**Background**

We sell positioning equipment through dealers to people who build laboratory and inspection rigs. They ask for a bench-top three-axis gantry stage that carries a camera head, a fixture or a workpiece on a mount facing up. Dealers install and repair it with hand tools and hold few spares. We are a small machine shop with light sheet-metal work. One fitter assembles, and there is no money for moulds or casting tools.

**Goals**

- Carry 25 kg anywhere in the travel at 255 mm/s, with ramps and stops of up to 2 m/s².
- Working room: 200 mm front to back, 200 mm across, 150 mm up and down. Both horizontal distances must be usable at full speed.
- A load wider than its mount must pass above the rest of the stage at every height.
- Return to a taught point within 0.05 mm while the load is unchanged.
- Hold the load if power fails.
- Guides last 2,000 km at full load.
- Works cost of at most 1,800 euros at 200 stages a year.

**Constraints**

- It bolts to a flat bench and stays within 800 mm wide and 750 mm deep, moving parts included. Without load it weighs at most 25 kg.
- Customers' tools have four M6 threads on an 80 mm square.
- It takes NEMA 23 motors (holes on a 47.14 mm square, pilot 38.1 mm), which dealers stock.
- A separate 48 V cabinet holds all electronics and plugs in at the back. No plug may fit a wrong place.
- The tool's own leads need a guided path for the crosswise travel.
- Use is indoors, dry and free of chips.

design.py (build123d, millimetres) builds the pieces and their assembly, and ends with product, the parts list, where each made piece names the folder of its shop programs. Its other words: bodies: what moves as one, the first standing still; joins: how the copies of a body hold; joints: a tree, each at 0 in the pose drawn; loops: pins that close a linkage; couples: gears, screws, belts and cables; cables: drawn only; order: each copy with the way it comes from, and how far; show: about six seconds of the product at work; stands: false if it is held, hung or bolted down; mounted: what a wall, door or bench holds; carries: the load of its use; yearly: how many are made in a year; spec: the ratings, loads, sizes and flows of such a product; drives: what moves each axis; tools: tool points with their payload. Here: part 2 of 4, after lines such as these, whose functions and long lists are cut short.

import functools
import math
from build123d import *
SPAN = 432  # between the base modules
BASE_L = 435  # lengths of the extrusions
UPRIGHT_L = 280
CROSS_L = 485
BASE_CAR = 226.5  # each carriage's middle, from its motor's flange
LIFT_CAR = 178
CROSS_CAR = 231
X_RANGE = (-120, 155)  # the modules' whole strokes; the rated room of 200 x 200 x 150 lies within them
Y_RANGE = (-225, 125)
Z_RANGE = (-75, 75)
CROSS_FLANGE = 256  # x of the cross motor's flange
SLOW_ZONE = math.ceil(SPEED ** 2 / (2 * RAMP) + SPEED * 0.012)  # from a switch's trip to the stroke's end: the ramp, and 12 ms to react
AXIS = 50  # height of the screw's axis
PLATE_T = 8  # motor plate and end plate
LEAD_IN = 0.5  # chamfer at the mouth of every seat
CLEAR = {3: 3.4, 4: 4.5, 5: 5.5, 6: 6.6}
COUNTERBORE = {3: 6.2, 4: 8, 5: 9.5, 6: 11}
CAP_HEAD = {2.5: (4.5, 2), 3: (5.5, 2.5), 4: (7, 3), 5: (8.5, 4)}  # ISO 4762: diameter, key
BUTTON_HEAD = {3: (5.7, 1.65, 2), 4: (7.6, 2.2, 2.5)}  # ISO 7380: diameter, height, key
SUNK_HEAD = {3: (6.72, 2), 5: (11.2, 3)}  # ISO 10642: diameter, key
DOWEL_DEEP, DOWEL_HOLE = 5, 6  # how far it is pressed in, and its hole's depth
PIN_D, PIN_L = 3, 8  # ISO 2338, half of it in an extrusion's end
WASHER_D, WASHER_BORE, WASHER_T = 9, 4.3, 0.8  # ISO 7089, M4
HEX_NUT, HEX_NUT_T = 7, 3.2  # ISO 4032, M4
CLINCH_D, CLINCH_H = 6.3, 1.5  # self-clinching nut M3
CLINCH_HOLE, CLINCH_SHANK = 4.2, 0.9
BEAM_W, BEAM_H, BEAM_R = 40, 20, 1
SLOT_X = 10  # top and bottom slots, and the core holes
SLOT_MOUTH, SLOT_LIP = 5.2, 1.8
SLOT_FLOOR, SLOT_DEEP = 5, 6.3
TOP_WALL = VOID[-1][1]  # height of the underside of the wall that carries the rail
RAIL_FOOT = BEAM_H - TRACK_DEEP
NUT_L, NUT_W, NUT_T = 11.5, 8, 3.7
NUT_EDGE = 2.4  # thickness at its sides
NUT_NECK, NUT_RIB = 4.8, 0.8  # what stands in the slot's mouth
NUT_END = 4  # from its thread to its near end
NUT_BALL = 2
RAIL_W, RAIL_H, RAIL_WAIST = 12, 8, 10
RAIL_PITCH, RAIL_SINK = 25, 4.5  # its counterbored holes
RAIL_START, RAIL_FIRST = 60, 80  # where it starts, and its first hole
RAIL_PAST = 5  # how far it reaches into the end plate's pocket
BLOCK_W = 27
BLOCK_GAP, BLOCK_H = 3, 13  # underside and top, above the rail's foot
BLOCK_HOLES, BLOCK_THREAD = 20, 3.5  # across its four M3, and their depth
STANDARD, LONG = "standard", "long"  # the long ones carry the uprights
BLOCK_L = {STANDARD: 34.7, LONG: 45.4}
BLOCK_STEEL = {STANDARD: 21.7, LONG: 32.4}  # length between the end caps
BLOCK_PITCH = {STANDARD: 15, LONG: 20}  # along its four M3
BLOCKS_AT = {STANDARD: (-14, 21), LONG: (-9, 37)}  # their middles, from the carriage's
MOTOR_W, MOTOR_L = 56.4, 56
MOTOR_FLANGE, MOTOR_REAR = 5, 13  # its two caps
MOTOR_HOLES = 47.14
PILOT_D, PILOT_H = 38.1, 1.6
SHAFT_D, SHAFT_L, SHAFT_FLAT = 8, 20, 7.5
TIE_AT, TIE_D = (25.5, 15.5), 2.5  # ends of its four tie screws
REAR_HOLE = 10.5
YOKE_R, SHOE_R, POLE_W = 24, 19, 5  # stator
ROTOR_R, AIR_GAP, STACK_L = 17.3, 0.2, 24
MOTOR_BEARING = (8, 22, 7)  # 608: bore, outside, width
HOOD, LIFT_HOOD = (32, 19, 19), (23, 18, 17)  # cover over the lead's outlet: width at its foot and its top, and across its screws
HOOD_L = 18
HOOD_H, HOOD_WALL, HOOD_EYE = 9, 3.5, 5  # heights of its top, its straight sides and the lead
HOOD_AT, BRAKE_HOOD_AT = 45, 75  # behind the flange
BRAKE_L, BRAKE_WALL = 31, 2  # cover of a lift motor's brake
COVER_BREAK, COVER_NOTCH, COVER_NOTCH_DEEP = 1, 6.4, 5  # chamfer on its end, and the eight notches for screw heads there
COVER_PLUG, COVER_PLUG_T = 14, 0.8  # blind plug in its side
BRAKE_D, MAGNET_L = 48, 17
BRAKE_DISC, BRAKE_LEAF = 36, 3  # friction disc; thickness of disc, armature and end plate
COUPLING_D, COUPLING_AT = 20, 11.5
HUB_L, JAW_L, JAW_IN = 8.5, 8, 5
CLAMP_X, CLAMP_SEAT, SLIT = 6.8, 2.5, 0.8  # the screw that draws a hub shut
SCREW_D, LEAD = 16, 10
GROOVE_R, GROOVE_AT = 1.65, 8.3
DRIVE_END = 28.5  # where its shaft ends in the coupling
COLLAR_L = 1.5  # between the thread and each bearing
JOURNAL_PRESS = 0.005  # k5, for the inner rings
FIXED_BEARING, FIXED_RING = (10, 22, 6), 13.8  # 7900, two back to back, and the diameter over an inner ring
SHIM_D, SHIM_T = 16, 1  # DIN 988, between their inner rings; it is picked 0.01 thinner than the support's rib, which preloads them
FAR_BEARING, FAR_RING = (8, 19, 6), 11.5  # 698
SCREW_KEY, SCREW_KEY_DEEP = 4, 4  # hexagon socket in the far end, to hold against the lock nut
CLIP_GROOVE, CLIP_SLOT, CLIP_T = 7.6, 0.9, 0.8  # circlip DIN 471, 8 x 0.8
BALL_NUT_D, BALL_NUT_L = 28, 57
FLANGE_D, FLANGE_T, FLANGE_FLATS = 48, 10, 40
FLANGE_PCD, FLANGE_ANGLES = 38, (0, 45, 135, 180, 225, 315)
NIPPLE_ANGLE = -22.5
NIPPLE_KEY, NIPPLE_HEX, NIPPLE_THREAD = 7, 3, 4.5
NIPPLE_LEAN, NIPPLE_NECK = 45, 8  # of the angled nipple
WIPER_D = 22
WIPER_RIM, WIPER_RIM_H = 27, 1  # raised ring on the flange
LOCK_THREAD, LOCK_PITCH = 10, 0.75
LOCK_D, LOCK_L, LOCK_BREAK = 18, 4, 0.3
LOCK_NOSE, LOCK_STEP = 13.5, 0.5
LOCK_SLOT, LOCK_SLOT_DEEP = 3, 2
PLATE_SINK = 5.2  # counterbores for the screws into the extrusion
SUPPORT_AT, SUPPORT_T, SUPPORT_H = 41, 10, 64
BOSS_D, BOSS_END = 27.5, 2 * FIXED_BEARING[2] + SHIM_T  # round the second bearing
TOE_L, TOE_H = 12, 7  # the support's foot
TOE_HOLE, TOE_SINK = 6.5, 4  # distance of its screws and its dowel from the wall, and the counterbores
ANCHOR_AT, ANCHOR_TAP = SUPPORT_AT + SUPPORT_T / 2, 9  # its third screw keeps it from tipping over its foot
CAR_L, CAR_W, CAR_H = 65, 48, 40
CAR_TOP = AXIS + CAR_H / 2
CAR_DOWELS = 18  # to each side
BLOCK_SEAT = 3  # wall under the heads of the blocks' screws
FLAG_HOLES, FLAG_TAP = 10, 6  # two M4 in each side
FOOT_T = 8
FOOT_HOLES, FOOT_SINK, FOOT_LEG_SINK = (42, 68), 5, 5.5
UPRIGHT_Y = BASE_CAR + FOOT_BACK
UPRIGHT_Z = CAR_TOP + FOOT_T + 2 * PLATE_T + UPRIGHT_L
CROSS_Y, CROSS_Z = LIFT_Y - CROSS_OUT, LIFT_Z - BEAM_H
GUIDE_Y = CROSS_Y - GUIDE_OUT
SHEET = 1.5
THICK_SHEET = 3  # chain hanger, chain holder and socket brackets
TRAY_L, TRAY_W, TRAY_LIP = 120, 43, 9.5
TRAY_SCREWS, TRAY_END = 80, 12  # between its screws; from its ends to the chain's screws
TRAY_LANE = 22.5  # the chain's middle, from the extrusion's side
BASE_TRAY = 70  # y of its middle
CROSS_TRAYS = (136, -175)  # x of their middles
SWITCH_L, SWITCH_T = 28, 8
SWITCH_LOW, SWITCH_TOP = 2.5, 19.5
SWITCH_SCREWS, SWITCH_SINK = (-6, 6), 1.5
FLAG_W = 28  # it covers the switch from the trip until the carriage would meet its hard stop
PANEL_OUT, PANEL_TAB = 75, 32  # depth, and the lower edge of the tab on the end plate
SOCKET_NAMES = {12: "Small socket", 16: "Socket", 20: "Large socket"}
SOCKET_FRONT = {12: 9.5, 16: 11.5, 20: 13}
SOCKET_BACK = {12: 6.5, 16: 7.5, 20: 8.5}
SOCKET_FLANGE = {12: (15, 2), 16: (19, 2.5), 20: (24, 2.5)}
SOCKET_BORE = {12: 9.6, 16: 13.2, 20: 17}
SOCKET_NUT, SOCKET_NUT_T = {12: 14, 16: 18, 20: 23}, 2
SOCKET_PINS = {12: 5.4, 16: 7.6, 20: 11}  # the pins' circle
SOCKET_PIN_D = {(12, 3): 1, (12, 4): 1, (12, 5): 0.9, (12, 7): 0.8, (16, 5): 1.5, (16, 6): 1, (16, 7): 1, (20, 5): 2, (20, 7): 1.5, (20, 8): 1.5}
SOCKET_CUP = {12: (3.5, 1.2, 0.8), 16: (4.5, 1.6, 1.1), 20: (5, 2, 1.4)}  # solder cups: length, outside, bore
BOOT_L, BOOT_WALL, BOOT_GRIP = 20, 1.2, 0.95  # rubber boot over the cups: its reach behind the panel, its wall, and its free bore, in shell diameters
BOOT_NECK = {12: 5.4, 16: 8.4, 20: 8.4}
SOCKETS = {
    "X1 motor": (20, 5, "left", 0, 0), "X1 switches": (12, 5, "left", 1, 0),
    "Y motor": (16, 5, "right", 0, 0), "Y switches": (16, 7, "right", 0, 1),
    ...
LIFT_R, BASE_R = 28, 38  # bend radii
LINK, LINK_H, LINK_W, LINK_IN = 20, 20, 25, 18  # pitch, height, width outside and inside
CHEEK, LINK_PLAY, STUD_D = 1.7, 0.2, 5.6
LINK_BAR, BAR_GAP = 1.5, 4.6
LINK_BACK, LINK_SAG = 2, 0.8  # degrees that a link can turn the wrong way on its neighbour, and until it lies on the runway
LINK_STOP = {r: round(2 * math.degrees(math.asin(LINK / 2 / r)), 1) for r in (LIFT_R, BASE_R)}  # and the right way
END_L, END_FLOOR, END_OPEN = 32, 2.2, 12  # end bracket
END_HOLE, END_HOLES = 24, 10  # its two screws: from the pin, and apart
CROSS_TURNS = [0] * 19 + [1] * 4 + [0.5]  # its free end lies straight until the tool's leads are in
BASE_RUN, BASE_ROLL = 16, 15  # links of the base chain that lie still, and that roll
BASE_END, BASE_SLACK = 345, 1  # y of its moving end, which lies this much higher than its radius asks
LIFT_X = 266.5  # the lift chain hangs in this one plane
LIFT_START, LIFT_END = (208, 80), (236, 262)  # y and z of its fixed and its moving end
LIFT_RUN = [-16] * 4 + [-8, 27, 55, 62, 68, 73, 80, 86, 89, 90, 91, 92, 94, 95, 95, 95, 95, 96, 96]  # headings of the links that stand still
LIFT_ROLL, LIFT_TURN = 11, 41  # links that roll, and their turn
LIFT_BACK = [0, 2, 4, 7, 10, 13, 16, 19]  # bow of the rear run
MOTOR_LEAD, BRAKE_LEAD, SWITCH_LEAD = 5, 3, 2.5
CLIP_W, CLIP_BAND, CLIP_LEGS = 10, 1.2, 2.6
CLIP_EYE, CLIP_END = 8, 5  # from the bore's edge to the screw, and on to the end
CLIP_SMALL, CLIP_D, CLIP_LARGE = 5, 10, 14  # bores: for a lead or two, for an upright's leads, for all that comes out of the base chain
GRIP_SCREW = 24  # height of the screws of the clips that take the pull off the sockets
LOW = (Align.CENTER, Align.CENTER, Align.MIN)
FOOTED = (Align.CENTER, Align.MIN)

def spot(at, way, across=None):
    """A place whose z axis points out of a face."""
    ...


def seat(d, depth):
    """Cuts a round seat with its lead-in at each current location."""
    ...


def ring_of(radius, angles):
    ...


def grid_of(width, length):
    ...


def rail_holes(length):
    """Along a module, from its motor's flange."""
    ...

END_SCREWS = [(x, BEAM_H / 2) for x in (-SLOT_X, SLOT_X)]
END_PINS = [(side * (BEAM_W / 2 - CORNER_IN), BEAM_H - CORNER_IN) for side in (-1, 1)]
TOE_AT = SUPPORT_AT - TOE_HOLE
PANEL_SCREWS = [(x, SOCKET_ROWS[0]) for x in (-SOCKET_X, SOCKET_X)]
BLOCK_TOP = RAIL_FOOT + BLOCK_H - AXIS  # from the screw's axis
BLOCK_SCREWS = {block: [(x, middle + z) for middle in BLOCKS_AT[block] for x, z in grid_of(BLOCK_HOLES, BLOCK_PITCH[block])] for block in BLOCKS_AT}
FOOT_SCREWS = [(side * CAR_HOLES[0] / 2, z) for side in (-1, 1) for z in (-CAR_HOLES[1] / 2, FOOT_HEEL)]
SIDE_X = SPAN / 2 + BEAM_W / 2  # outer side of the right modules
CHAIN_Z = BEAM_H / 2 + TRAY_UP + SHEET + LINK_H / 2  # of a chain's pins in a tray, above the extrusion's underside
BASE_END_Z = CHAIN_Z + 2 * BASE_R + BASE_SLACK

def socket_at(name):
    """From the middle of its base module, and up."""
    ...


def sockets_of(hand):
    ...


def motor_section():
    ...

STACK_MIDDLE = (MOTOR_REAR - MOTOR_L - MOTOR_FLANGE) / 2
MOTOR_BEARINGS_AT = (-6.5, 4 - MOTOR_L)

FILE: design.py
@functools.cache
def make_motor_caps():
    with BuildPart() as caps:
        with BuildSketch():
            RectangleRounded(MOTOR_W, MOTOR_W, 4)
            with GridLocations(MOTOR_HOLES, MOTOR_HOLES, 2, 2):
                Circle(5.2 / 2, mode=Mode.SUBTRACT)
        extrude(amount=-MOTOR_FLANGE)
        Cylinder(PILOT_D / 2, PILOT_H, align=LOW)
        with Locations((0, 0, MOTOR_BEARINGS_AT[0])):
            Cylinder(MOTOR_BEARING[1] / 2 + 3, MOTOR_BEARING[2], align=LOW)
        extrude(motor_section().moved(Location((0, 0, -MOTOR_L))), amount=MOTOR_REAR, dir=(0, 0, 1))
        with BuildSketch(Plane.XY.offset(MOTOR_REAR - MOTOR_L)):  # room for the windings' ends
            Circle(YOKE_R)
            Circle(MOTOR_BEARING[1] / 2 + 3, mode=Mode.SUBTRACT)
        extrude(amount=4 - MOTOR_REAR, mode=Mode.SUBTRACT)
        for z, depth in zip(MOTOR_BEARINGS_AT, (MOTOR_BEARING[2], MOTOR_REAR)):
            with Locations((0, 0, z)):
                Cylinder(MOTOR_BEARING[1] / 2, depth, align=LOW, mode=Mode.SUBTRACT)
        Hole(REAR_HOLE / 2)
        with Locations(*[spot((x, y, -MOTOR_L), (0, 0, -1)) for x, y in grid_of(2 * TIE_AT[0], 2 * TIE_AT[1])]):
            Hole(TIE_D / 2, 2)
    return caps.part


@functools.cache
def make_motor_stator():
    with BuildPart() as stator:
        extrude(motor_section().moved(Location((0, 0, -MOTOR_FLANGE))), amount=MOTOR_L - MOTOR_REAR - MOTOR_FLANGE, dir=(0, 0, -1))
        Hole(YOKE_R)
        with BuildSketch(Plane.XY.offset(STACK_MIDDLE)):
            Circle(SHOE_R)
            with PolarLocations(SHOE_R, 8, start_angle=22.5):
                Rectangle(6, 2.5, mode=Mode.SUBTRACT)
            with PolarLocations((SHOE_R + YOKE_R) / 2, 8):
                Rectangle(YOKE_R - SHOE_R + 1, POLE_W)
            Circle(ROTOR_R + AIR_GAP, mode=Mode.SUBTRACT)
        extrude(amount=STACK_L / 2, both=True)
    return stator.part


@functools.cache
def make_motor_winding():
    with BuildPart() as coil:
        with BuildSketch(Plane.YZ.offset(SHOE_R + 0.1)):
            RectangleRounded(POLE_W + 8, STACK_L + 8, 4)
            Rectangle(POLE_W, STACK_L, mode=Mode.SUBTRACT)
        extrude(amount=3.8)
    with BuildPart() as winding:
        with Locations((0, 0, STACK_MIDDLE)), PolarLocations(0, 8):
            add(coil.part)
    return winding.part


@functools.cache
def make_motor_bearings():
    with BuildPart() as bearings:
        with Locations(*[(0, 0, z) for z in MOTOR_BEARINGS_AT]):
            Cylinder(MOTOR_BEARING[1] / 2, MOTOR_BEARING[2], align=LOW)
        Hole(SHAFT_D / 2 + 0.02)
    return bearings.part


def rotor(back):
    with BuildPart() as part:
        with Locations((0, 0, -back)):
            Cylinder(SHAFT_D / 2, back + SHAFT_L, align=LOW)
        chamfer(part.edges().filter_by(GeomType.CIRCLE), LEAD_IN)
        with Locations((0, SHAFT_FLAT - SHAFT_D / 2, SHAFT_L)):
            Box(SHAFT_D, 1, 15, align=(Align.CENTER, Align.MIN, Align.MAX), mode=Mode.SUBTRACT)
        with Locations((0, 0, STACK_MIDDLE)):
            Cylinder(ROTOR_R - 2, 3)  # the magnet, between two toothed cups
            with Locations((0, 0, -STACK_L / 4 - 0.75), (0, 0, STACK_L / 4 + 0.75)):
                Cylinder(ROTOR_R, STACK_L / 2 - 1.5)
    return part.part


@functools.cache
def make_motor_rotor():
    return rotor(MOTOR_L - 2)


DISC_AT = MOTOR_L + MAGNET_L + 2 * BRAKE_LEAF  # behind the flange


@functools.cache
def make_lift_motor_rotor():
    with BuildPart() as part:
        add(rotor(DISC_AT + 2))
        with Locations((0, 0, -DISC_AT)):
            Cylinder(BRAKE_DISC / 2, BRAKE_LEAF - 0.1, align=LOW)  # friction disc, drawn released
    return part.part


def hood(sizes, at, lead):
    """The cover over a lead's outlet, on top of the motor; the lead leaves toward the flange."""
    foot, top, screws_at = (size / 2 for size in sizes)
    with BuildPart() as cover:
        with BuildSketch(Plane.XY.offset(-at)):
            with Locations((0, MOTOR_W / 2)):
                Polygon((foot, 0), (foot, HOOD_WALL), (top, HOOD_H), (-top, HOOD_H), (-foot, HOOD_WALL), (-foot, 0), align=None)
        extrude(amount=HOOD_L / 2, both=True)
        chamfer(cover.edges().filter_by(Axis.X).group_by(Axis.Y)[-1].sort_by(Axis.Z)[0], 2)
        with Locations(*[spot((x, MOTOR_W / 2 + HOOD_WALL, -at), (0, 1, 0)) for x in (-screws_at, screws_at)]):
            Cylinder(2.8, HOOD_H, align=LOW, mode=Mode.SUBTRACT)
            Cylinder(2.1, 1.6, align=LOW)  # two sunk screws, drawn as part of it
        with Locations((0, MOTOR_W / 2 + HOOD_EYE, HOOD_L / 2 - at)):
            Hole(lead / 2 + 0.2, 5)
    return cover.part


@functools.cache
def make_motor_hood():
    return hood(HOOD, HOOD_AT, MOTOR_LEAD)


@functools.cache
def make_lift_motor_hood():
    return hood(LIFT_HOOD, HOOD_AT, MOTOR_LEAD)


@functools.cache
def make_brake_cover():
    end, screws_at = -MOTOR_L - BRAKE_L, grid_of(2 * TIE_AT[0], 2 * TIE_AT[1])
    with BuildPart() as cover:
        extrude(motor_section().moved(Location((0, 0, -MOTOR_L))), amount=BRAKE_L, dir=(0, 0, -1))
        chamfer(cover.faces().sort_by(Axis.Z)[0].edges(), COVER_BREAK)
        with Locations((0, 0, -MOTOR_L)):
            Cylinder(BRAKE_D / 2 + 1.5, BRAKE_L - BRAKE_WALL, align=(Align.CENTER, Align.CENTER, Align.MAX), mode=Mode.SUBTRACT)
        with Locations(*[(x, y, end) for u, v in screws_at for x, y in ((u, v), (v, u))]):
            Cylinder(COVER_NOTCH / 2, COVER_NOTCH_DEEP, align=LOW, mode=Mode.SUBTRACT)
        with Locations(*[spot((x, y, end + COVER_NOTCH_DEEP), (0, 0, -1)) for x, y in screws_at]):
            Cylinder(1.8, 2, align=LOW)  # four screws, drawn as part of it
        with Locations(spot((-MOTOR_W / 2, 0, end + BRAKE_L / 2), (-1, 0, 0))):
            Cylinder(COVER_PLUG / 2, COVER_PLUG_T, align=LOW)
        add(hood(LIFT_HOOD, BRAKE_HOOD_AT, BRAKE_LEAD))
    return cover.part


@functools.cache
def make_brake_magnet():
    """Magnet body, armature and end plate, on three sleeves."""
    with BuildPart() as brake:
        for back, length in ((MOTOR_L + MAGNET_L, MAGNET_L), (DISC_AT - BRAKE_LEAF, BRAKE_LEAF - AIR_GAP), (DISC_AT + BRAKE_LEAF + 0.1, BRAKE_LEAF)):
            with Locations((0, 0, -back)):
                Cylinder(BRAKE_D / 2, length, align=LOW)
        with Locations((0, 0, -DISC_AT - 1)), PolarLocations(BRAKE_D / 2 - 3, 3):
            Cylinder(2, 2 * BRAKE_LEAF + 2, align=LOW)
        Hole(REAR_HOLE / 2, MOTOR_L + BRAKE_L)
        add(make_brake_coil(), mode=Mode.SUBTRACT)
    return brake.part


@functools.cache
def make_brake_coil():
    with BuildPart() as coil:
        with BuildSketch(Plane.XY.offset(-MOTOR_L - MAGNET_L)):
            Circle(BRAKE_DISC / 2)
            Circle(BRAKE_DISC / 2 - 8, mode=Mode.SUBTRACT)
        extrude(amount=MAGNET_L - 4)
    return coil.part


# ---------------------------------------------------------------- bought: drive line and guides

def coupling_sectors(angles, length):
    with BuildPart() as sectors:
        for angle in angles:
            with BuildSketch(Plane.XY.offset(HUB_L)):
                Polygon((0, 0), *ring_of(COUPLING_D, (angle - 22.5, angle + 22.5)), align=None)
                Circle(COUPLING_D / 2, mode=Mode.INTERSECT)
                Circle(JAW_IN, mode=Mode.SUBTRACT)
            extrude(amount=length)
    return sectors.part


@functools.cache
def make_coupling_hub():
    with BuildPart() as hub:
        Cylinder(COUPLING_D / 2, HUB_L, align=LOW)
        chamfer(hub.edges().filter_by(GeomType.CIRCLE).sort_by(Axis.Z)[0], LEAD_IN)
        add(coupling_sectors((90, 270), JAW_L - 0.4))
        with Locations(spot((0, 0, 0), (0, 0, -1))):
            seat(SHAFT_D, HUB_L)
        Box(COUPLING_D, SLIT, HUB_L, align=(Align.MIN, Align.CENTER, Align.MIN), mode=Mode.SUBTRACT)
        with Locations(spot((CLAMP_X, CLAMP_SEAT, HUB_L / 2), (0, 1, 0))):
            Cylinder(2.5, COUPLING_D, align=LOW, mode=Mode.SUBTRACT)
            Hole(2.8 / 2, CLAMP_SEAT)
            Hole(2.5 / 2, COUPLING_D)
    return hub.part


@functools.cache
def make_coupling_spider():
    with BuildPart() as spider:
        add(coupling_sectors((45, 135, 225, 315), JAW_L))
        with BuildSketch(Plane.XY.offset(HUB_L)):
            Circle(JAW_IN)
            Circle(JAW_IN - 2, mode=Mode.SUBTRACT)
        extrude(amount=JAW_L)
    return spider.part


THREAD_START = SUPPORT_AT + BOSS_END + COLLAR_L
LOCK_AT = SUPPORT_AT - LOCK_L  # the lock nut stands wholly outside the support, where a hook spanner reaches it
LOCK_START, LOCK_END = LOCK_AT - 0.3, SUPPORT_AT + 1.2  # its thread runs out under the bearing


@functools.cache
def screw_turn():
    """One lead of the ball thread, with both starts."""
    with BuildPart() as groove:
        with BuildLine() as path:
            Helix(LEAD, LEAD, GROOVE_AT)
        with BuildSketch(Plane.XZ):
            with Locations((GROOVE_AT, 0)):
                Circle(GROOVE_R)
        sweep(path=path.line, is_frenet=True)
    with BuildPart() as turn:
        Cylinder(SCREW_D / 2, LEAD, rotation=(0, 0, 45), align=LOW)
        for half in range(-3, 3):
            with Locations((0, 0, half * LEAD / 2)):
                add(groove.part, mode=Mode.SUBTRACT)
    return turn.part


def thread_turns(length):
    return int((PLATE_T + length - COLLAR_L - THREAD_START) // LEAD)


def ball_screw(length):
    """In the module's frame, about its own axis."""
    far, turns = PLATE_T + length, thread_turns(length)
    with BuildPart() as drive_end:
        with BuildSketch(Plane.XZ):
            shaft, threaded, journal, collar = SHAFT_D / 2, LOCK_THREAD / 2, (FIXED_BEARING[0] + JOURNAL_PRESS) / 2, FIXED_RING / 2 - 0.4
            Polygon((0, DRIVE_END), (shaft - LEAD_IN, DRIVE_END), (shaft, DRIVE_END + LEAD_IN), (shaft, LOCK_START),
                    (threaded - LEAD_IN, LOCK_START), (threaded, LOCK_START + LEAD_IN), (threaded, LOCK_END), (journal, LOCK_END),
                    (journal, THREAD_START - COLLAR_L), (collar, THREAD_START - COLLAR_L), (collar, THREAD_START), (0, THREAD_START), align=None)
        revolve(axis=Axis.Z)
    with BuildPart() as far_end:
        with BuildSketch(Plane.XZ):
            start, groove = THREAD_START + turns * LEAD, far + FAR_BEARING[2]
            journal, collar = (FAR_BEARING[0] + JOURNAL_PRESS) / 2, FAR_RING / 2 - 0.25
            Polygon((0, start), (collar, start), (collar, far), (journal, far), (journal, groove), (CLIP_GROOVE / 2, groove),
                    (CLIP_GROOVE / 2, groove + CLIP_SLOT),
                    (journal, groove + CLIP_SLOT), (journal, far + PLATE_T - 0.5), (journal - 0.3, far + PLATE_T - 0.2),
                    (0, far + PLATE_T - 0.2), align=None)
        revolve(axis=Axis.Z)
        with BuildSketch(Plane.XY.offset(far + PLATE_T)):
            RegularPolygon(SCREW_KEY / 2, 6, major_radius=False)
        extrude(amount=-SCREW_KEY_DEEP, mode=Mode.SUBTRACT)
    return drive_end.part.fuse(*[screw_turn().moved(Location((0, 0, THREAD_START + k * LEAD))) for k in range(turns)], far_end.part, glue=True)


@functools.cache
def make_base_screw():
    return ball_screw(BASE_L)


@functools.cache
def make_lift_screw():
    return ball_screw(UPRIGHT_L)


@functools.cache
def make_cross_screw():
    return ball_screw(CROSS_L)


NIPPLE = Location((0, 0, -FLANGE_T / 2), NIPPLE_ANGLE) * spot((FLANGE_D / 2 - 0.5, 0, 0), (1, 0, 0), (0, 1, 0))


@functools.cache
def make_ball_nut():
    """Its flange seats on z = 0."""
    with BuildPart() as nut:
        with BuildSketch():
            Circle(FLANGE_D / 2)
            Rectangle(FLANGE_D, FLANGE_FLATS, mode=Mode.INTERSECT)
            with Locations(*ring_of(FLANGE_PCD / 2, FLANGE_ANGLES)):
                Circle(CLEAR[5] / 2, mode=Mode.SUBTRACT)
        extrude(amount=-FLANGE_T)
        with Locations((0, 0, -FLANGE_T - WIPER_RIM_H)):
            Cylinder(WIPER_RIM / 2, WIPER_RIM_H, align=LOW)
        Cylinder(BALL_NUT_D / 2, BALL_NUT_L - FLANGE_T, align=LOW)
        chamfer(nut.edges().filter_by(GeomType.CIRCLE).sort_by(Axis.Z)[-1], 0.8)
        Hole(SCREW_D / 2 + 0.2)
        add(make_nut_wipers(), mode=Mode.SUBTRACT)
        with Locations(NIPPLE):
            Cylinder(4.2, 2, align=LOW, mode=Mode.SUBTRACT)
            Hole(6 / 2, 6)
            Hole(1, (FLANGE_D - SCREW_D) / 2)
    return nut.part


@functools.cache
def make_nut_wipers():
    face = -FLANGE_T - WIPER_RIM_H - 0.2
    with BuildPart() as wipers:
        with Locations((0, 0, face), (0, 0, BALL_NUT_L - FLANGE_T - 2.5)):
            Cylinder(WIPER_D / 2, 2.5, align=LOW)
        with Locations(Location((0, 0, face), 70) * Location((WIPER_D / 2 + 1, 0))):  # cap of the balls' return
            Box(7, 7, 2.5, align=LOW)
        Hole(SCREW_D / 2 + 0.1)
    return wipers.part


def nipple_body():
    with BuildPart() as body:
        with BuildSketch():
            RegularPolygon(NIPPLE_KEY / 2, 6, major_radius=False)
        extrude(amount=NIPPLE_HEX)
        Cylinder(6 / 2, NIPPLE_THREAD, align=(Align.CENTER, Align.CENTER, Align.MAX))
    return body.part


@functools.cache
def make_grease_nipple():
    with BuildPart() as nipple:
        add(nipple_body())
        with Locations((0, 0, NIPPLE_HEX)):
            CounterSinkHole(0.8, 2.4, NIPPLE_HEX + NIPPLE_THREAD, 120)
    return nipple.part


@functools.cache
def make_angled_grease_nipple():
    """Its funnel leans toward +x."""
    neck = Location((0, 0, NIPPLE_HEX), (0, NIPPLE_LEAN, 0))
    with BuildPart() as nipple:
        add(nipple_body())
        with Locations(neck):
            Cylinder(NIPPLE_HEX - 0.2, NIPPLE_NECK, align=LOW)
        with Locations(neck * Location((0, 0, NIPPLE_NECK))):
            CounterSinkHole(0.7, 2.4, NIPPLE_NECK, 120)
        with Locations(spot((0, 0, -NIPPLE_THREAD), (0, 0, -1))):
            Hole(0.8, NIPPLE_THREAD + NIPPLE_HEX + 0.6)
    return nipple.part


def rail_section(play=0.0):
    wide, waist = RAIL_W / 2 + play, RAIL_WAIST / 2 + play
    half = [(wide, -play), (wide, 0.45 * RAIL_H), (waist, 0.58 * RAIL_H), (waist, 0.68 * RAIL_H), (wide, 0.8 * RAIL_H), (wide, 0.95 * RAIL_H + play),
            (wide - 0.4, RAIL_H + play)]
    with BuildSketch() as section:
        Polygon(*half, *[(-x, y) for x, y in half[::-1]], align=None)
    return section.sketch


def rail_length(length):
    return PLATE_T + length + RAIL_PAST - RAIL_START


def rail(length):
    with BuildPart() as bar:
        extrude(rail_section(), amount=rail_length(length))
        with Locations(*[spot((0, RAIL_H, z - RAIL_START), (0, 1, 0)) for z in rail_holes(length)]):
            CounterBoreHole(3.5 / 2, 6 / 2, RAIL_SINK, RAIL_H)
    return bar.part


@functools.cache
def make_base_rail():
    return rail(BASE_L)


@functools.cache
def make_lift_rail():
    return rail(UPRIGHT_L)


@functools.cache
def make_cross_rail():
    return rail(CROSS_L)


@functools.cache
def make_guide_block(size):
    with BuildPart() as block:
        with Locations((0, BLOCK_GAP)):
            Box(BLOCK_W, BLOCK_H - BLOCK_GAP, BLOCK_STEEL[size], align=(Align.CENTER, Align.MIN, Align.CENTER))
            chamfer(block.edges().filter_by(Axis.Z).group_by(Axis.Y)[-1], 0.3)
            Box(BLOCK_W - 0.8, BLOCK_H - BLOCK_GAP - 0.5, BLOCK_L[size], align=(Align.CENTER, Align.MIN, Align.CENTER))  # end caps, in which the balls turn
        extrude(rail_section(0.15), amount=BLOCK_L[size], both=True, mode=Mode.SUBTRACT)
        with Locations(*[spot((x, BLOCK_H, z), (0, 1, 0)) for x, z in grid_of(BLOCK_HOLES, BLOCK_PITCH[size])]):
            Hole(3 / 2, BLOCK_THREAD)
    return block.part


@functools.cache
def make_inner_ring(bearing, ring):
    with BuildPart() as inner:
        Cylinder(ring / 2, bearing[2], align=LOW)
        Hole(bearing[0] / 2)
    return inner.part


@functools.cache
def make_outer_ring(bearing, ring):
    """With its shields."""
    with BuildPart() as outer:
        Cylinder(bearing[1] / 2, bearing[2], align=LOW)
        chamfer(outer.edges().filter_by(GeomType.CIRCLE), 0.3)
        with Locations((0, 0, 0), (0, 0, bearing[2])):
            Cylinder(bearing[1] / 2 - 1.8, 0.6, mode=Mode.SUBTRACT)
        Hole(ring / 2 + 0.05)
    return outer.part


@functools.cache
def make_shim_ring():
    with BuildPart() as shim:
        Cylinder(SHIM_D / 2, SHIM_T, align=LOW)
        Hole(FIXED_BEARING[0] / 2 + 0.05)
    return shim.part


@functools.cache
def make_lock_nut():
    with BuildPart() as nut:
        Cylinder(LOCK_D / 2, LOCK_L - LOCK_STEP, align=LOW)
        chamfer(nut.edges().filter_by(GeomType.CIRCLE).sort_by(Axis.Z)[0], LOCK_BREAK)
        Cylinder(LOCK_NOSE / 2, LOCK_L, align=LOW)  # bears on the inner ring alone
        Hole(LOCK_THREAD / 2)
        with PolarLocations(LOCK_D / 2, 4):
            Box(2 * LOCK_SLOT_DEEP, LOCK_SLOT, LOCK_L, align=LOW, mode=Mode.SUBTRACT)
    return nut.part


@functools.cache
def make_circlip():
    inner, lug, across = CLIP_GROOVE / 2, 3.2, 2.1
    with BuildPart() as ring:
        with BuildSketch():
            with Locations((0, 0.3)):
                Circle(inner + 1.2)
            with Locations((-across, -0.6 * inner), (across, -0.6 * inner)):
                Rectangle(2.4, inner + lug, align=(Align.CENTER, Align.MAX))
            Circle(inner + lug, mode=Mode.INTERSECT)
            Circle(inner, mode=Mode.SUBTRACT)
            Rectangle(1.8, inner + 2 * lug, align=(Align.CENTER, Align.MAX), mode=Mode.SUBTRACT)
            with Locations((-across, -5.4), (across, -5.4)):
                Circle(0.6, mode=Mode.SUBTRACT)
        extrude(amount=CLIP_T)
    return ring.part


# ---------------------------------------------------------------- bought: fasteners and fittings

def screw(d, length, head, key, top, key_deep):
    """head: its outline from the shank's top to the axis."""
    tip = 0.12 * d
    with BuildPart() as part:
        with BuildSketch(Plane.XZ):
            Polygon((0, -length), (d / 2 - tip, -length), (d / 2, tip - length), *head, align=None)
        revolve(axis=Axis.Z)
        with BuildSketch(Plane.XY.offset(top)):
            RegularPolygon(key / 2, 6, major_radius=False)
        extrude(amount=-key_deep, mode=Mode.SUBTRACT)
    return part.part


@functools.cache
def make_cap_screw(d, length):
    head, key = CAP_HEAD[d]
    return screw(d, length, [(d / 2, 0), (head / 2, 0), (head / 2, 0.9 * d), (head / 2 - 0.1 * d, d), (0, d)], key, d, 0.55 * d)


@functools.cache
def make_button_screw(d, length):
    head, high, key = BUTTON_HEAD[d]
    return screw(d, length, [(d / 2, 0), (head / 2, 0), (head / 2, 0.15 * high), (0.44 * head, 0.5 * high), (0.35 * head, 0.8 * high),
                             (0.65 * key, high), (0, high)], key, high, 0.6 * high)


@functools.cache
def make_sunk_screw(d, length):
    head, key = SUNK_HEAD[d]
    return screw(d, length, [(d / 2, (d - head) / 2), (head / 2, 0), (0, 0)], key, 0, 0.4 * d)


@functools.cache
def make_dowel(d, length):
    with BuildPart() as pin:
        Cylinder(d / 2, length, align=LOW)
        chamfer(pin.edges().filter_by(GeomType.CIRCLE), 0.1 * d)
    return pin.part


@functools.cache
def make_hex_nut():
    with BuildPart() as nut:
        with BuildSketch():
            RegularPolygon(HEX_NUT / 2, 6, major_radius=False)
            Circle(4 / 2, mode=Mode.SUBTRACT)
        extrude(amount=HEX_NUT_T)
    return nut.part


@functools.cache
def make_washer():
    with BuildPart() as washer:
        Cylinder(WASHER_D / 2, WASHER_T, align=LOW)
        Hole(WASHER_BORE / 2)
    return washer.part


@functools.cache
def make_clinch_nut():
    """Its body stands on the sheet's face, z = 0."""
    with BuildPart() as nut:
        Cylinder(CLINCH_D / 2, CLINCH_H, align=LOW)
        Cylinder(CLINCH_HOLE / 2, CLINCH_SHANK, align=(Align.CENTER, Align.CENTER, Align.MAX))
        Hole(3 / 2)
    return nut.part


@functools.cache
def make_slot_nut(d):
    """Its shoulders lie on z = 0, the slot runs along x."""
    low = NUT_W / 2 - (NUT_T - NUT_EDGE)
    half = [(low, -NUT_T), (NUT_W / 2, -NUT_EDGE), (NUT_W / 2, 0), (NUT_NECK / 2, 0), (NUT_NECK / 2, NUT_RIB)]
    with BuildPart() as nut:
        with BuildSketch(Plane.YZ.offset(-NUT_END)):
            Polygon(*half, *[(-y, z) for y, z in half[::-1]], align=None)
        extrude(amount=NUT_L)
        with Locations((NUT_L - NUT_END - NUT_BALL / 2 - 0.6, 0, NUT_BALL / 2 + SLOT_LIP - SLOT_DEEP)):
            Sphere(NUT_BALL / 2)
        Cylinder(d / 2, 4 * NUT_T, mode=Mode.SUBTRACT)
    return nut.part


@functools.cache
def make_limit_switch():
    """About its middle, z out from the extrusion's side; it senses toward +y and its lead leaves toward +x."""
    with BuildPart() as switch:
        with BuildSketch():
            with Locations((0, SWITCH_LOW - BEAM_H / 2)):
                RectangleRounded(SWITCH_L, SWITCH_TOP - SWITCH_LOW, 1, align=FOOTED)
        extrude(amount=SWITCH_T / 2, both=True)
        with Locations(*[spot((x, 0, way * SWITCH_T / 2), (0, 0, way)) for x in SWITCH_SCREWS for way in (-1, 1)]):
            Hole(CLEAR[4] / 2, SWITCH_T)
            Hole(COUNTERBORE[4] / 2, SWITCH_SINK)
        with Locations(spot((SWITCH_L / 2, 0, 0), (1, 0, 0))):
            Hole(SWITCH_LEAD / 2 + 0.2, 3)
    return switch.part


@functools.cache
def make_cable_clip(d):
    """The cable runs along y above x = 0."""
    r, bend = (d + CLIP_BAND) / 2, 1 + CLIP_BAND / 2
    eye, end = d / 2 + CLIP_EYE, d / 2 + CLIP_EYE + CLIP_END
    loop, upper = r + CLIP_BAND / 2, CLIP_LEGS - CLIP_BAND / 2
    fall = math.degrees(math.asin((loop - upper - bend) / (r + bend)))
    root = (r + bend) * math.cos(math.radians(fall))
    with BuildPart() as band:
        with BuildLine(Plane.XZ) as path:
            Line((end, CLIP_BAND / 2), (0, CLIP_BAND / 2))
            CenterArc((0, loop), r, -90, -270 - fall)
            CenterArc((root, upper + bend), bend, 180 - fall, 90 + fall)
            Line((root, upper), (end, upper))
        with BuildSketch(Plane(origin=(end, 0, CLIP_BAND / 2), x_dir=(0, 1, 0), z_dir=(-1, 0, 0))):
            Rectangle(CLIP_W, CLIP_BAND)
        sweep(path=path.line)
        with Locations((eye, 0)):
            Cylinder(4.4 / 2, 10, mode=Mode.SUBTRACT)
        fillet(band.edges().filter_by(Axis.Z).group_by(Axis.X)[-1], 0.4 * CLIP_W)
    return band.part


@functools.cache
def make_socket_shell(size):
    """The panel's back lies on z = 0; the plug comes from +z."""
    with BuildPart() as shell:
        with Locations((0, 0, -SOCKET_BACK[size])):
            Cylinder(size / 2, SOCKET_BACK[size] + SOCKET_FRONT[size], align=LOW)
        chamfer(shell.faces().sort_by(Axis.Z)[-1].edges(), 0.4)
        Cylinder(SOCKET_FLANGE[size][0] / 2, SOCKET_FLANGE[size][1], align=(Align.CENTER, Align.CENTER, Align.MAX))
        Hole(SOCKET_BORE[size] / 2)
        with Locations((0, SOCKET_BORE[size] / 2, 0)):  # slot for the plug's key
            Box(2.2, 1.2, SOCKET_FRONT[size], align=LOW, mode=Mode.SUBTRACT)
    return shell.part


def socket_pins(size, pins):
    around = pins - (pins > 5)  # from six pins on, one stands in the middle
    return ring_of(SOCKET_PINS[size] / 2, [90 + 360 * (k + 0.5) / around for k in range(around)]) + [(0, 0)] * (pins - around)

@functools.cache
def make_socket_insert(size, pins):
    with BuildPart() as insert:
        with Locations((0, 0, -SOCKET_BACK[size])):
            Cylinder(SOCKET_BORE[size] / 2 + 0.015, SOCKET_BACK[size] + 1, align=LOW)
        with Locations(*socket_pins(size, pins)):
            Hole(SOCKET_PIN_D[size, pins] / 2 - 0.01)
    return insert.part


@functools.cache
def make_socket_pins(size, pins):
    d, (cup, outside, bore) = SOCKET_PIN_D[size, pins], SOCKET_CUP[size]
    with BuildPart() as contacts:
        with Locations(*[(x, y, -SOCKET_BACK[size] - cup) for x, y in socket_pins(size, pins)]):
            Cylinder(d / 2, cup + SOCKET_BACK[size] + SOCKET_FRONT[size] - 2, align=LOW)
            Cylinder(outside / 2, cup, align=LOW)
            Cylinder(bore / 2, cup - 0.5, align=LOW, mode=Mode.SUBTRACT)  # hollow ends for the solder
        chamfer(contacts.faces().group_by(Axis.Z)[-1].edges(), 0.2 * d)
    return contacts.part


@functools.cache
def make_socket_nut(size):
    with BuildPart() as nut:
        with BuildSketch():
            RegularPolygon(SOCKET_NUT[size] / 2, 6, major_radius=False)
            Circle(size / 2 + 0.04, mode=Mode.SUBTRACT)
        extrude(amount=SOCKET_NUT_T)
    return nut.part


@functools.cache
def make_socket_boot(size):
    """In its socket's frame."""
    grip, neck = size * BOOT_GRIP / 2, BOOT_NECK[size] / 2
    inside = [(grip, -SOCKET_FLANGE[size][1]), (grip, -SOCKET_BACK[size] - SOCKET_CUP[size][0]), (neck, 2 - BOOT_L), (neck, -BOOT_L)]
    with BuildPart() as boot:
        with BuildSketch(Plane.XZ):
            Polygon(*inside, *[(r + BOOT_WALL, z) for r, z in inside[::-1]], align=None)
        revolve(axis=Axis.Z)
    return boot.part


# ---------------------------------------------------------------- bought: drag chains
# A chain runs along x from its fixed end and bends toward +z. A link has studs at its start and eyes at its end.

def cheeks(sketch, inner):
    """Both side plates of one layer."""
    start, thick = (LINK_IN / 2, CHEEK) if inner else (LINK_IN / 2 + CHEEK + LINK_PLAY, (LINK_W - LINK_IN) / 2 - CHEEK - LINK_PLAY)
    with BuildPart() as pair:
        extrude(Plane.XZ.offset(start) * sketch, amount=thick, dir=(0, -1, 0))
        mirror(about=Plane.XZ)
    return pair.part


def knuckle_room(way, stops):
    """What the neighbour's round end sweeps, about a pin; way is the side on which this link lies, stops how far it bends forward and back."""
    r = LINK_H / 2 + LINK_PLAY
    with BuildSketch() as room:
        Circle(r)
        for side, angle in zip((1, -1), map(math.radians, stops)):
            touch = Vector(way * r * math.sin(angle), side * r * math.cos(angle))
            out = touch + Vector(-way * math.cos(angle), side * math.sin(angle)) * r
            with BuildLine():
                Polyline((0, 0), touch, out, (-way * r, 0), close=True)
            make_face()
    return room.sketch


def chain_body(side, pins, stops):
    """Side walls of the given outline; pins: x of the studs and of the eyes, or None."""
    studs, eyes = pins
    with BuildSketch() as outer:
        add(side)
        if studs is not None:
            add(knuckle_room(1, stops).moved(Location((studs, 0))), mode=Mode.SUBTRACT)
        if eyes is not None:
            with Locations((eyes, 0)):
                Circle(STUD_D / 2 + LINK_PLAY, mode=Mode.SUBTRACT)
    with BuildSketch() as inner:
        add(side)
        if eyes is not None:
            add(knuckle_room(-1, stops).moved(Location((eyes, 0))), mode=Mode.SUBTRACT)
    with BuildSketch() as between:
        add(outer.sketch)
        add(inner.sketch, mode=Mode.INTERSECT)
    with BuildPart() as body:
        add(cheeks(outer.sketch, False))
        add(cheeks(inner.sketch, True))
        for way in (-1, 1):
            extrude(Plane.XZ.offset(way * (LINK_IN / 2 + CHEEK)) * between.sketch, amount=LINK_PLAY, dir=(0, -way, 0))
            if studs is not None:
                with Locations(spot((studs, way * (LINK_IN / 2 + CHEEK), 0), (0, way, 0))):
                    Cylinder(STUD_D / 2, (LINK_W - LINK_IN) / 2 - CHEEK - LINK_PLAY, align=LOW)
    return body.part


@functools.cache
def make_chain_link(radius):
    with BuildSketch() as side:
        with Locations((LINK / 2, 0)):
            SlotCenterToCenter(LINK, LINK_H)
    with BuildPart() as link:
        add(chain_body(side.sketch, (0, LINK), (LINK_STOP[radius], 2 * LINK_BACK)))
        for z, gap in ((LINK_BAR - LINK_H, 2 * LINK_PLAY), (LINK_H - LINK_BAR, BAR_GAP)):  # closed back, and the bar that opens for the cables
            with Locations((LINK / 2, 0, z / 2)):
                Box(LINK - 2 * gap, LINK_IN, LINK_BAR)
        with Locations((LINK / 2, 0, LINK_H / 2)), GridLocations(0, LINK_IN / 2, 1, 2):  # slots for the screwdriver that lifts the bar
            Box(5, 1.5, 1.6, mode=Mode.SUBTRACT)
    return link.part


@functools.cache
def chain_end(studs, swing=LINK_STOP[LIFT_R]):
    """It pivots by swing on a pin at the origin and reaches toward +x, with its floor at -z."""
    with BuildSketch() as side:
        Circle(LINK_H / 2)
        Polygon((0, -LINK_H / 2), (END_L, -LINK_H / 2), (END_L, -2), (END_L - 2, 0), (END_OPEN + 3, 0), (END_OPEN - 3, LINK_H / 2),
                (0, LINK_H / 2), align=None)
    with BuildPart() as end:
        if studs:
            add(chain_body(side.sketch, (0, None), (swing, swing)))
        else:
            add(mirror(chain_body(mirror(side.sketch, Plane.YZ, mode=Mode.PRIVATE), (None, 0), (swing, swing)), Plane.YZ, mode=Mode.PRIVATE))
        with Locations((END_OPEN, 0, -LINK_H / 2)):
            Box(END_L - END_OPEN, LINK_IN, END_FLOOR, align=(Align.MIN, Align.CENTER, Align.MIN))
        with Locations(*[(END_HOLE, y, END_FLOOR - LINK_H / 2) for y in (-END_HOLES / 2, END_HOLES / 2)]):
            CounterSinkHole(3.2 / 2, SUNK_HEAD[3][0] / 2, END_FLOOR, 90)
    return end.part


def make_chain_end():
    return chain_end(True)


def chain_pins(headings):
    pins = [(0.0, 0.0)]
    for heading in headings:
        pins.append((pins[-1][0] + LINK * math.cos(math.radians(heading)), pins[-1][1] + LINK * math.sin(math.radians(heading))))
    return pins


def link_places(headings):
    """One for each link, and one more for what follows the last pin."""
    return [Location((u, 0, v), (0, -heading, 0)) for (u, v), heading in zip(chain_pins(headings), [*headings, headings[-1]])]


def chain_run(radius, headings, first=None, last=None):
    """Links that keep their shape; first is the fixed end in its place, last the turn of an end after them."""
    places = link_places(headings)
    parts = [make_chain_link(radius).moved(place) for place in places[:-1]]
    parts += [first] if first else []
    parts += [chain_end(True).moved(places[-1] * last)] if last else []
    return Compound([solid for part in parts for solid in part.solids()])


FLOOR_DOWN, FLOOR_UP = Rotation(0, 0, 180), Rotation(0, 180, 0)  # a fixed end, reaching back from the first pin
CROSS_HEADINGS = [sum(CROSS_TURNS[:k + 1]) for k in range(len(CROSS_TURNS))]


@functools.cache
def make_cross_chain():
    return chain_run(LIFT_R, CROSS_HEADINGS, chain_end(False).moved(FLOOR_DOWN), Location())


@functools.cache
def make_base_chain_run():
    return chain_run(BASE_R, [0] * BASE_RUN, chain_end(False).moved(FLOOR_DOWN))


@functools.cache
def make_lift_chain_run():
    """Its end bracket is of the locking kind: the first link lies on its stop, so the lower run carries the hanging bend."""
    return chain_run(LIFT_R, LIFT_RUN, chain_end(False, -LIFT_RUN[0]).moved(FLOOR_UP))


@functools.cache
def make_lift_chain_back():
    return chain_run(LIFT_R, LIFT_BACK)


FIRST_PIN = TRAY_L / 2 - TRAY_END - END_HOLE  # from the tray's middle
BASE_CHAIN = spot((SIDE_X + TRAY_LANE, BASE_TRAY - FIRST_PIN, CHAIN_Z), (0, 0, 1), (0, 1, 0))
LIFT_CHAIN = spot((LIFT_X, *LIFT_START), (0, 0, 1), (0, -1, 0))
CROSS_CHAIN = spot((CROSS_TRAYS[0] + FIRST_PIN, GUIDE_Y - BEAM_W / 2 - TRAY_LANE, CROSS_Z + CHAIN_Z), (0, 0, 1), (-1, 0, 0))


def reach(shape, guess, target):
    """The headings shape(a, b) with which a chain's last pin lies on target."""
    a, b = guess
    for _ in range(40):
        (u, v), (ua, va), (ub, vb) = (chain_pins(shape(*p))[-1] for p in ((a, b), (a + 1e-4, b), (a, b + 1e-4)))
        du, dv, det = target[0] - u, target[1] - v, ((ua - u) * (vb - v) - (ub - u) * (va - v)) / 1e-4
        a, b = a + 0.7 * (du * (vb - v) - dv * (ub - u)) / det, b + 0.7 * (dv * (ua - u) - du * (va - v)) / det
    return shape(a, b)


def base_headings(travel=0):
    """The base chain rolls: its bend moves half as far as the uprights."""
    shape = lambda start, turn: [0] * BASE_RUN + [min(max(turn * (k - start), 0), 180) for k in range(BASE_ROLL)]
    return reach(shape, (3.5 + travel / (2 * LINK), 30), (BASE_END + travel - BASE_CHAIN.position.Y, BASE_END_Z - CHAIN_Z))


def lift_headings(travel=0):
    """The lift chain's top bend rolls, and its rear run leans to follow the beam."""
    shape = lambda start, lean: LIFT_RUN + [min(max(LIFT_RUN[-1] + LIFT_TURN * (k - start), LIFT_RUN[-1]), lean)
                                            for k in range(LIFT_ROLL)] + [lean + bow for bow in LIFT_BACK]
    return reach(shape, (3 + travel / (2 * LINK), 235), (LIFT_START[0] - LIFT_END[0], LIFT_END[1] + travel - LIFT_START[1]))


# ---------------------------------------------------------------- where every copy goes, and in which order

PLACES, BODIES, JOINS, JOINTS, COUPLES, LOOPS, SLOT_NUTS = {}, {"base": []}, [], [], [], [], {}
X, Y, Z = Vector(1, 0, 0), Vector(0, 1, 0), Vector(0, 0, 1)


def put(piece, place, body):
    PLACES.setdefault(piece, []).append(place)
    BODIES.setdefault(body, []).append(copy := f"{piece}-{len(PLACES[piece])}")
    return copy


def listed(vector):
    return [round(v, 4) for v in vector]


def point(frame, at):
    return (frame * Location(at)).position


def turned(frame, way):
    return point(frame, way) - frame.position


def step(copies, way, travel):
    return {"put": copies if isinstance(copies, list) else [copies], "from": listed(way), "travel": travel}


def screws(piece, frame, seats, way, body):
    """Screws whose heads bear at seats and point along way, both in the frame; gives their step."""
    return step([put(piece, frame * spot(at, way), body) for at in seats], turned(frame, way), 30)


FRAMES = {  # a module's frame, and the body that its extrusion belongs to
    "left base": (spot((-SPAN / 2, 0, 0), Y, -X), "base"),
    "right base": (spot((SPAN / 2, 0, 0), Y, -X), "base"),
    "left upright": (spot((-SPAN / 2, UPRIGHT_Y, UPRIGHT_Z), -Z, X), "uprights"),
    "right upright": (spot((SPAN / 2, UPRIGHT_Y, UPRIGHT_Z), -Z, X), "uprights"),
    "cross": (spot((CROSS_FLANGE, CROSS_Y, CROSS_Z), -X, -Y), "beam"),
    "guide": (spot((CROSS_FLANGE, GUIDE_Y, CROSS_Z), -X, -Y), "beam"),
}


def slot_screws(piece, d, module, mouths, way, grip):
    """Screws into slot nuts of a module, through a piece of that grip; mouths and way are in the stage's frame."""
    frame, body = FRAMES[module]
    for at in mouths:
        SLOT_NUTS.setdefault(module, []).append(put(f"Slot nut M{d}", spot(Vector(at) - way * SLOT_LIP, way, turned(frame, Z)), body))
    return screws(piece, Location(), [Vector(at) + way * grip for at in mouths], way, body)


def sheet_screws(module, mouths, way):
    """Washers and screws that hold a sheet to slot nuts."""
    washers = [put("Washer M4", spot(Vector(at) + way * SHEET, way), FRAMES[module][1]) for at in mouths]
    return [step(washers, way, 15), slot_screws("Button screw M4x8", 4, module, mouths, way, SHEET + WASHER_T)]


def guide_steps(module, kind, length, car, moves, dowels=()):
    """Extrusion, rail, blocks and carriage. dowels: their places across the carriage's top."""
    frame, body = FRAMES[module]
    up, along, size = turned(frame, Y), turned(frame, Z), LONG if kind == "Base" else STANDARD
    beam = put({"Lift": "Upright"}.get(kind, kind) + " extrusion", frame * Location((0, 0, PLATE_T)), body)
    bar = put(f"{kind} rail", frame * Location((0, RAIL_FOOT, RAIL_START)), body)
    blocks = [put(f"{kind} guide block", frame * Location((0, RAIL_FOOT, car + z)), moves) for z in BLOCKS_AT[size]]
    carriage = put("Base carriage" if kind == "Base" else "Carriage", frame * Location((0, AXIS, car)), moves)
    pins = [put("Dowel", frame * spot((x, CAR_TOP - DOWEL_DEEP, car), Y), moves) for x in dowels]
    JOINS.extend([pin, carriage, "press"] for pin in pins)
    # The dowels are pressed in on the bench, so that the press never bears on the blocks' balls
    bench = [{"group": f"{module} carriage", "steps": [{"put": [carriage]}, step(pins, up, 15)]}] if pins else []
    return beam, [
        {"put": [beam]},
        step(SLOT_NUTS.setdefault(module, []), along, length),
        step(bar, up, 20),
        screws("Cap screw M3x8", frame, [(0, RAIL_FOOT + RAIL_H - RAIL_SINK, z) for z in rail_holes(length)], Y, body),
        *[step(block, along, length + PLATE_T + CAR_L - car) for block in blocks],
        *bench,
        step(f"@{module} carriage" if pins else carriage, up, 20),  # pushed against the blocks' ground sides while its screws are tightened
        screws("Button screw M3x6", frame, [(x, AXIS + BLOCK_TOP + BLOCK_SEAT, car + z) for x, z in BLOCK_SCREWS[size]], Y, moves) | {"travel": CAR_H + 10},
    ]


MOTORS, SWITCHES = {}, {}
ANGLED_NIPPLES = ("cross", "right upright")  # these lean past the second guide and the chain hanger, toward the grease gun


def drive_steps(module, kind, length, car, moves, axis, side, switches):
    """A whole driven module. axis: the joint's name and sense along the module; switches: place and way of the lead, on that side."""
    frame, body = FRAMES[module]
    line, turning, far = frame * Location((0, AXIS, 0)), f"{module} screw", PLATE_T + length
    up, along, out = turned(frame, Y), turned(frame, Z), turned(frame, X * side)
    on_line = lambda z: line * Location((0, 0, z))
    bearing = lambda name, z: [put(f"{name} bearing outer", on_line(z), body), put(f"{name} bearing inner", on_line(z), turning)]
    beam, steps = guide_steps(module, kind, length, car, moves, (-CAR_DOWELS, CAR_DOWELS))

    def plate_steps(piece, face, way):
        """A plate on an end of the extrusion: two dowels find its place, two screws hold it."""
        pins = [put("Plate dowel", frame * Location((x, y, face - PIN_L / 2)), body) for x, y in END_PINS]
        JOINS.extend([pin, beam, "press"] for pin in pins)
        return [step(pins, along * way, 15), step(put(piece, frame * Location((0, 0, face + min(way, 0) * PLATE_T)), body), along * way, 20),
                screws("Cap screw M5x16", frame, [(x, y, face + way * (PLATE_T - PLATE_SINK)) for x, y in END_SCREWS], Z * way, body)]

    spindle, flange = put(f"{kind} screw", line, turning), on_line(car - CAR_L / 2)
    nut, wipers = put(f"{kind} ball nut", flange, moves), put(f"{kind} nut wipers", flange, moves)
    steps += [
        step([spindle, nut, wipers], -along, far + 20),
        # These go in loosely, and are tightened with a ball-end key once both bearings hold the screw and the nut has found its line
        screws("Cap screw M5x16", flange, [(x, y, -FLANGE_T) for x, y in ring_of(FLANGE_PCD / 2, FLANGE_ANGLES)], -Z, moves),
        step(put("Angled grease nipple" if module in ANGLED_NIPPLES else "Grease nipple", flange * NIPPLE, moves), turned(flange * NIPPLE, Z), 15),
    ]
    JOINTS.append({"name": turning, "type": "hinge", "on": body, "moves": turning, "at": listed(point(line, (0, 0, SUPPORT_AT + BOSS_END / 2))),
                   "axis": listed(along)})
    COUPLES.append({"follows": turning, "drive": axis[0], "ratio": -axis[1] * 360 / LEAD, "between": [spindle, nut], "unit": True})

    support = put("Bearing support", frame * Location((0, 0, SUPPORT_AT)), body)
    first, second, floating = bearing("Fixed", SUPPORT_AT + BOSS_END - FIXED_BEARING[2]), bearing("Fixed", SUPPORT_AT), bearing("Far", far)
    dowel, circlip = put("Dowel", frame * spot((0, TOP_WALL, TOE_AT), Y), body), put("Circlip", on_line(far + FAR_BEARING[2]), turning)
    JOINS.extend([*([outer, support, "press"] for outer, _ in (first, second)), *([inner, spindle, "press"] for _, inner in (first, second, floating)),
                  [dowel, beam, "press"], [circlip, spindle, "snap"]])
    steps += [
        {"group": f"{module} support", "steps": [{"put": [support]}, step(first, along, 15)]},
        step(f"@{module} support", -along, 60),
        step(dowel, -up, 30),
        slot_screws("Cap screw M4x8", 4, module, [point(frame, (x, BEAM_H, TOE_AT)) for x in (-SLOT_X, SLOT_X)], up, TOE_H - TOE_SINK),
        screws("Cap screw M4x12", frame, [(0, TOP_WALL, ANCHOR_AT)], -Y, body),
        step(put("Shim ring", on_line(SUPPORT_AT + FIXED_BEARING[2]), turning), -along, 30),
        step(second, -along, 30),
        step(put("Lock nut", on_line(LOCK_AT), turning), -along, 30),
        step(floating, along, 15),
        step(circlip, along, 10),
        *plate_steps("Base end plate" if kind == "Base" else "End plate", far, 1),
    ]

    hub_places = on_line(COUPLING_AT) * Rotation(0, 0, 90), on_line(COUPLING_AT + 2 * HUB_L + JAW_L) * Rotation(0, 180, 0)
    hubs = [put(f"Coupling {name} hub", place, turning) for name, place in zip(("motor", "screw"), hub_places)]
    motor = "Lift motor" if kind == "Lift" else "Motor"
    case = {part: put(f"{motor} {part}", line, body) for part in ("caps", "stator", "winding", "bearings", "hood")}
    brake = [put(f"Brake {part}", line, body) for part in ("magnet", "coil", "cover") if kind == "Lift"]
    shaft = put(f"{motor} rotor", line, turning)
    JOINS.extend([[hubs[0], shaft, "clamp"], [hubs[1], spindle, "clamp"]])
    MOTORS[module] = [case["stator"], shaft]
    steps += [
        step([*hubs, put("Coupling spider", on_line(COUPLING_AT), turning)], -along, 45),
        *plate_steps("Motor plate", PLATE_T, -1),
        step([*case.values(), *brake, shaft], -along, 40),
        step([put("Cap screw M4x12", line * spot((x, y, -MOTOR_FLANGE), -Z), body) for x, y in grid_of(MOTOR_HOLES, MOTOR_HOLES)], -along,
             MOTOR_L + BRAKE_L + 15),
        *[screws("Cap screw M2.5x8", place, [(CLAMP_X, CLAMP_SEAT, HUB_L / 2)], Y, turning) for place in hub_places],
    ]

    flag = frame * Location((0, 0, car), (0, 90 - 90 * side, 0))
    steps += [step(put("Switch flag", flag, moves), out, 25),
              screws("Button screw M4x6", flag, [(CAR_W / 2 + SHEET, AXIS + y, 0) for y in (-FLAG_HOLES / 2, FLAG_HOLES / 2)], X, moves)]
    for z, lead in switches:
        mouth = point(frame, (side * BEAM_W / 2, BEAM_H / 2, z))
        place = spot(mouth + out * SWITCH_T / 2, (along * lead).cross(up), along * lead)
        SWITCHES.setdefault(module, []).append(place)
        steps += [step(put("Limit switch", place, body), out, 20),
                  slot_screws("Button screw M4x12", 4, module, [mouth + along * x for x in SWITCH_SCREWS], out, SWITCH_T - SWITCH_SINK)]
    return {"group": module, "steps": steps}


def limits(car, travel, sense):
    """Where a module's switches sit, at the motor's end and at the far end: the flag's edge reaches them SLOW_ZONE before the stroke ends."""
    near, far = sorted(car + sense * t for t in travel)
    return near + SLOW_ZONE - FLAG_W / 2, far - SLOW_ZONE + FLAG_W / 2


def clip_steps(d, place, body, module=None):
    """A P-clip, screwed into a slot of that module or else into a tapped hole."""
    way, at = turned(place, Z), point(place, (d / 2 + CLIP_EYE, 0, 0))
    screw_step = slot_screws("Button screw M4x8", 4, module, [at], way,
                             CLIP_LEGS) if module else screws("Button screw M4x8", Location(), [at + way * CLIP_LEGS], way, body)
    return [step(put(f"Cable clip {d}", place, body), way, 20), screw_step]


def end_screws(place, body):
    return screws("Sunk screw M3x6", place, [(END_HOLE, y, END_FLOOR - LINK_H / 2) for y in (-END_HOLES / 2, END_HOLES / 2)], Z, body)


def clinch_steps(sheet, ends, body):
    """A sheet, and the nuts that are pressed into its far face for the screws of those chain ends."""
    steps = [{"put": [sheet]}]
    for end in ends:
        nuts = [put("Clinch nut M3", end * spot((END_HOLE, y, -LINK_H / 2 - SHEET), -Z), body) for y in (-END_HOLES / 2, END_HOLES / 2)]
        JOINS.extend([nut, sheet, "press"] for nut in nuts)
        steps.append(step(nuts, turned(end, -Z), 5))
    return steps


def tray_steps(module, mouth, out, *ends):
    place, body = spot(mouth, out.cross(Z), out), FRAMES[module][1]
    tray = put("Chain tray", place, body)
    group = [{"group": f"{module} tray", "steps": clinch_steps(tray, ends, body)}] if ends else []
    return [*group, step(f"@{module} tray" if ends else tray, out, 20),
            *sheet_screws(module, [point(place, (0, 0, z)) for z in (-TRAY_SCREWS / 2, TRAY_SCREWS / 2)], out)]


def rolling_links(name, piece, radius, frame, headings, first, count, body, end_body, back=None):
    """Hinges count links on from link number first, then the rigid run back, and closes the chain on its moving end."""
    places, axis, steps = [frame * place for place in link_places(headings)], listed(turned(frame, -Y)), []
    for k in range(first, first + count + bool(back)):
        link, bent = f"{name} link {k + 1}", headings[k] - headings[k - 1]
        sag = LINK_SAG if body == "base" else LINK_BACK
        steps.append({"put": [put(piece if k < first + count else back, places[k], link)], "in_place": "opened"})
        JOINTS.append({"name": link, "type": "hinge", "on": body, "moves": link, "at": listed(places[k].position), "axis": axis,
                       "range": [round(a - bent, 2) for a in (-sag, LINK_STOP[radius])], "limp": True})
        body = link
    LOOPS.append({"between": [body, end_body], "at": listed(places[-1].position), "axis": axis})
    return steps


JOINTS += [
    {"name": name, "type": "slide", "on": FRAMES[module][1], "moves": moves, "axis": listed(axis), "range": list(travel),
     "at": listed(point(FRAMES[module][0], (0, AXIS + BLOCK_TOP, car + sum(BLOCKS_AT[size]) / 2)))}
    for name, module, moves, axis, travel, car, size in (("X", "left base", "uprights", Y, X_RANGE, BASE_CAR, LONG),
                                                         ("Z", "left upright", "beam", Z, Z_RANGE, LIFT_CAR, STANDARD),
                                                         ("Y", "cross", "arm", X, Y_RANGE, CROSS_CAR, STANDARD))
]
X_LIMITS, Z_LIMITS, Y_LIMITS = limits(BASE_CAR, X_RANGE, 1), limits(LIFT_CAR, Z_RANGE, -1), limits(CROSS_CAR, Y_RANGE, -1)
ORDER = [
    drive_steps("left base", "Base", BASE_L, BASE_CAR, "uprights", ("X", 1), 1, [(z, 1) for z in X_LIMITS]),
    drive_steps("right base", "Base", BASE_L, BASE_CAR, "uprights", ("X", 1), -1, [(X_LIMITS[1], 1)]),
    drive_steps("left upright", "Lift", UPRIGHT_L, LIFT_CAR, "beam", ("Z", -1), -1, [(Z_LIMITS[1], -1)]),
    drive_steps("right upright", "Lift", UPRIGHT_L, LIFT_CAR, "beam", ("Z", -1), 1, list(zip(Z_LIMITS, (1, -1)))),
    drive_steps("cross", "Cross", CROSS_L, CROSS_CAR, "arm", ("Y", -1), -1, [(z, -1) for z in Y_LIMITS]),
    {"group": "guide", "steps": guide_steps("guide", "Cross", CROSS_L, CROSS_CAR, "arm")[-1]},
]

# Base modules with their sockets and feet
PANEL_Y = 2 * PLATE_T + BASE_L
HANDS = {"left": -SPAN / 2, "right": SPAN / 2}


def socket_place(name):
    x, z = socket_at(name)
    return spot((HANDS[SOCKETS[name][2]] + x, PANEL_Y + PANEL_OUT - THICK_SHEET, z), Y, -X)


def socket_steps(name):
    """It is soldered to its module's leads and shut with its boot on the bench, and goes into the panel from behind."""
    (size, pins), place = SOCKETS[name][:2], socket_place(name)
    shell, insert, contacts = (put(f"{SOCKET_NAMES[size]} {pins} pin {part}", place, "base") for part in ("shell", "insert", "contacts"))
    boot = put(f"{SOCKET_NAMES[size]} boot", place, "base")
    JOINS.extend([[insert, shell, "press"], [boot, shell, "press"]])
    return [{"group": name, "steps": [{"put": [shell, insert, contacts]}, step(boot, -Y, 20)]},
            {"put": [f"@{name}"], "path": [listed(-Y * 16), listed(-X * 110)]},
            step(put(f"{SOCKET_NAMES[size]} nut", place * Location((0, 0, THICK_SHEET)), "base"), Y, 20)]


for hand, x in HANDS.items():
    foot = Location((x, BASE_CAR, CAR_TOP))
    ORDER += [
        step(f"@{hand} base", Z, 100),
        step(put("Socket bracket" if hand == "right" else "Left socket bracket", spot((x, PANEL_Y, 0), X, Y), "base"), Y, 20),
        screws("Button screw M4x8", Location((x, PANEL_Y + THICK_SHEET, 0)), [(u, 0, z) for u, z in PANEL_SCREWS], Y, "base"),
        *[one for name in sockets_of(hand) for one in socket_steps(name)],
        step(put("Upright foot", foot, "uprights"), Z, 20),
        screws("Cap screw M5x12", foot, [(u, v, FOOT_T - FOOT_SINK) for u, v in FOOT_SCREWS], Z, "uprights"),
    ]

# Clips on the sides of the base end plates, by hand and side: they take the pull off the sockets
GRIP_Y, GRIP_Z = PANEL_Y - PLATE_T / 2, GRIP_SCREW - CLIP_EYE - CLIP_SMALL / 2
for hand, side in ((-1, -1), (-1, 1), (1, -1)):
    ORDER += clip_steps(CLIP_SMALL, spot((hand * SPAN / 2 + side * BEAM_W / 2, GRIP_Y, GRIP_Z), X * side, Z), "base")
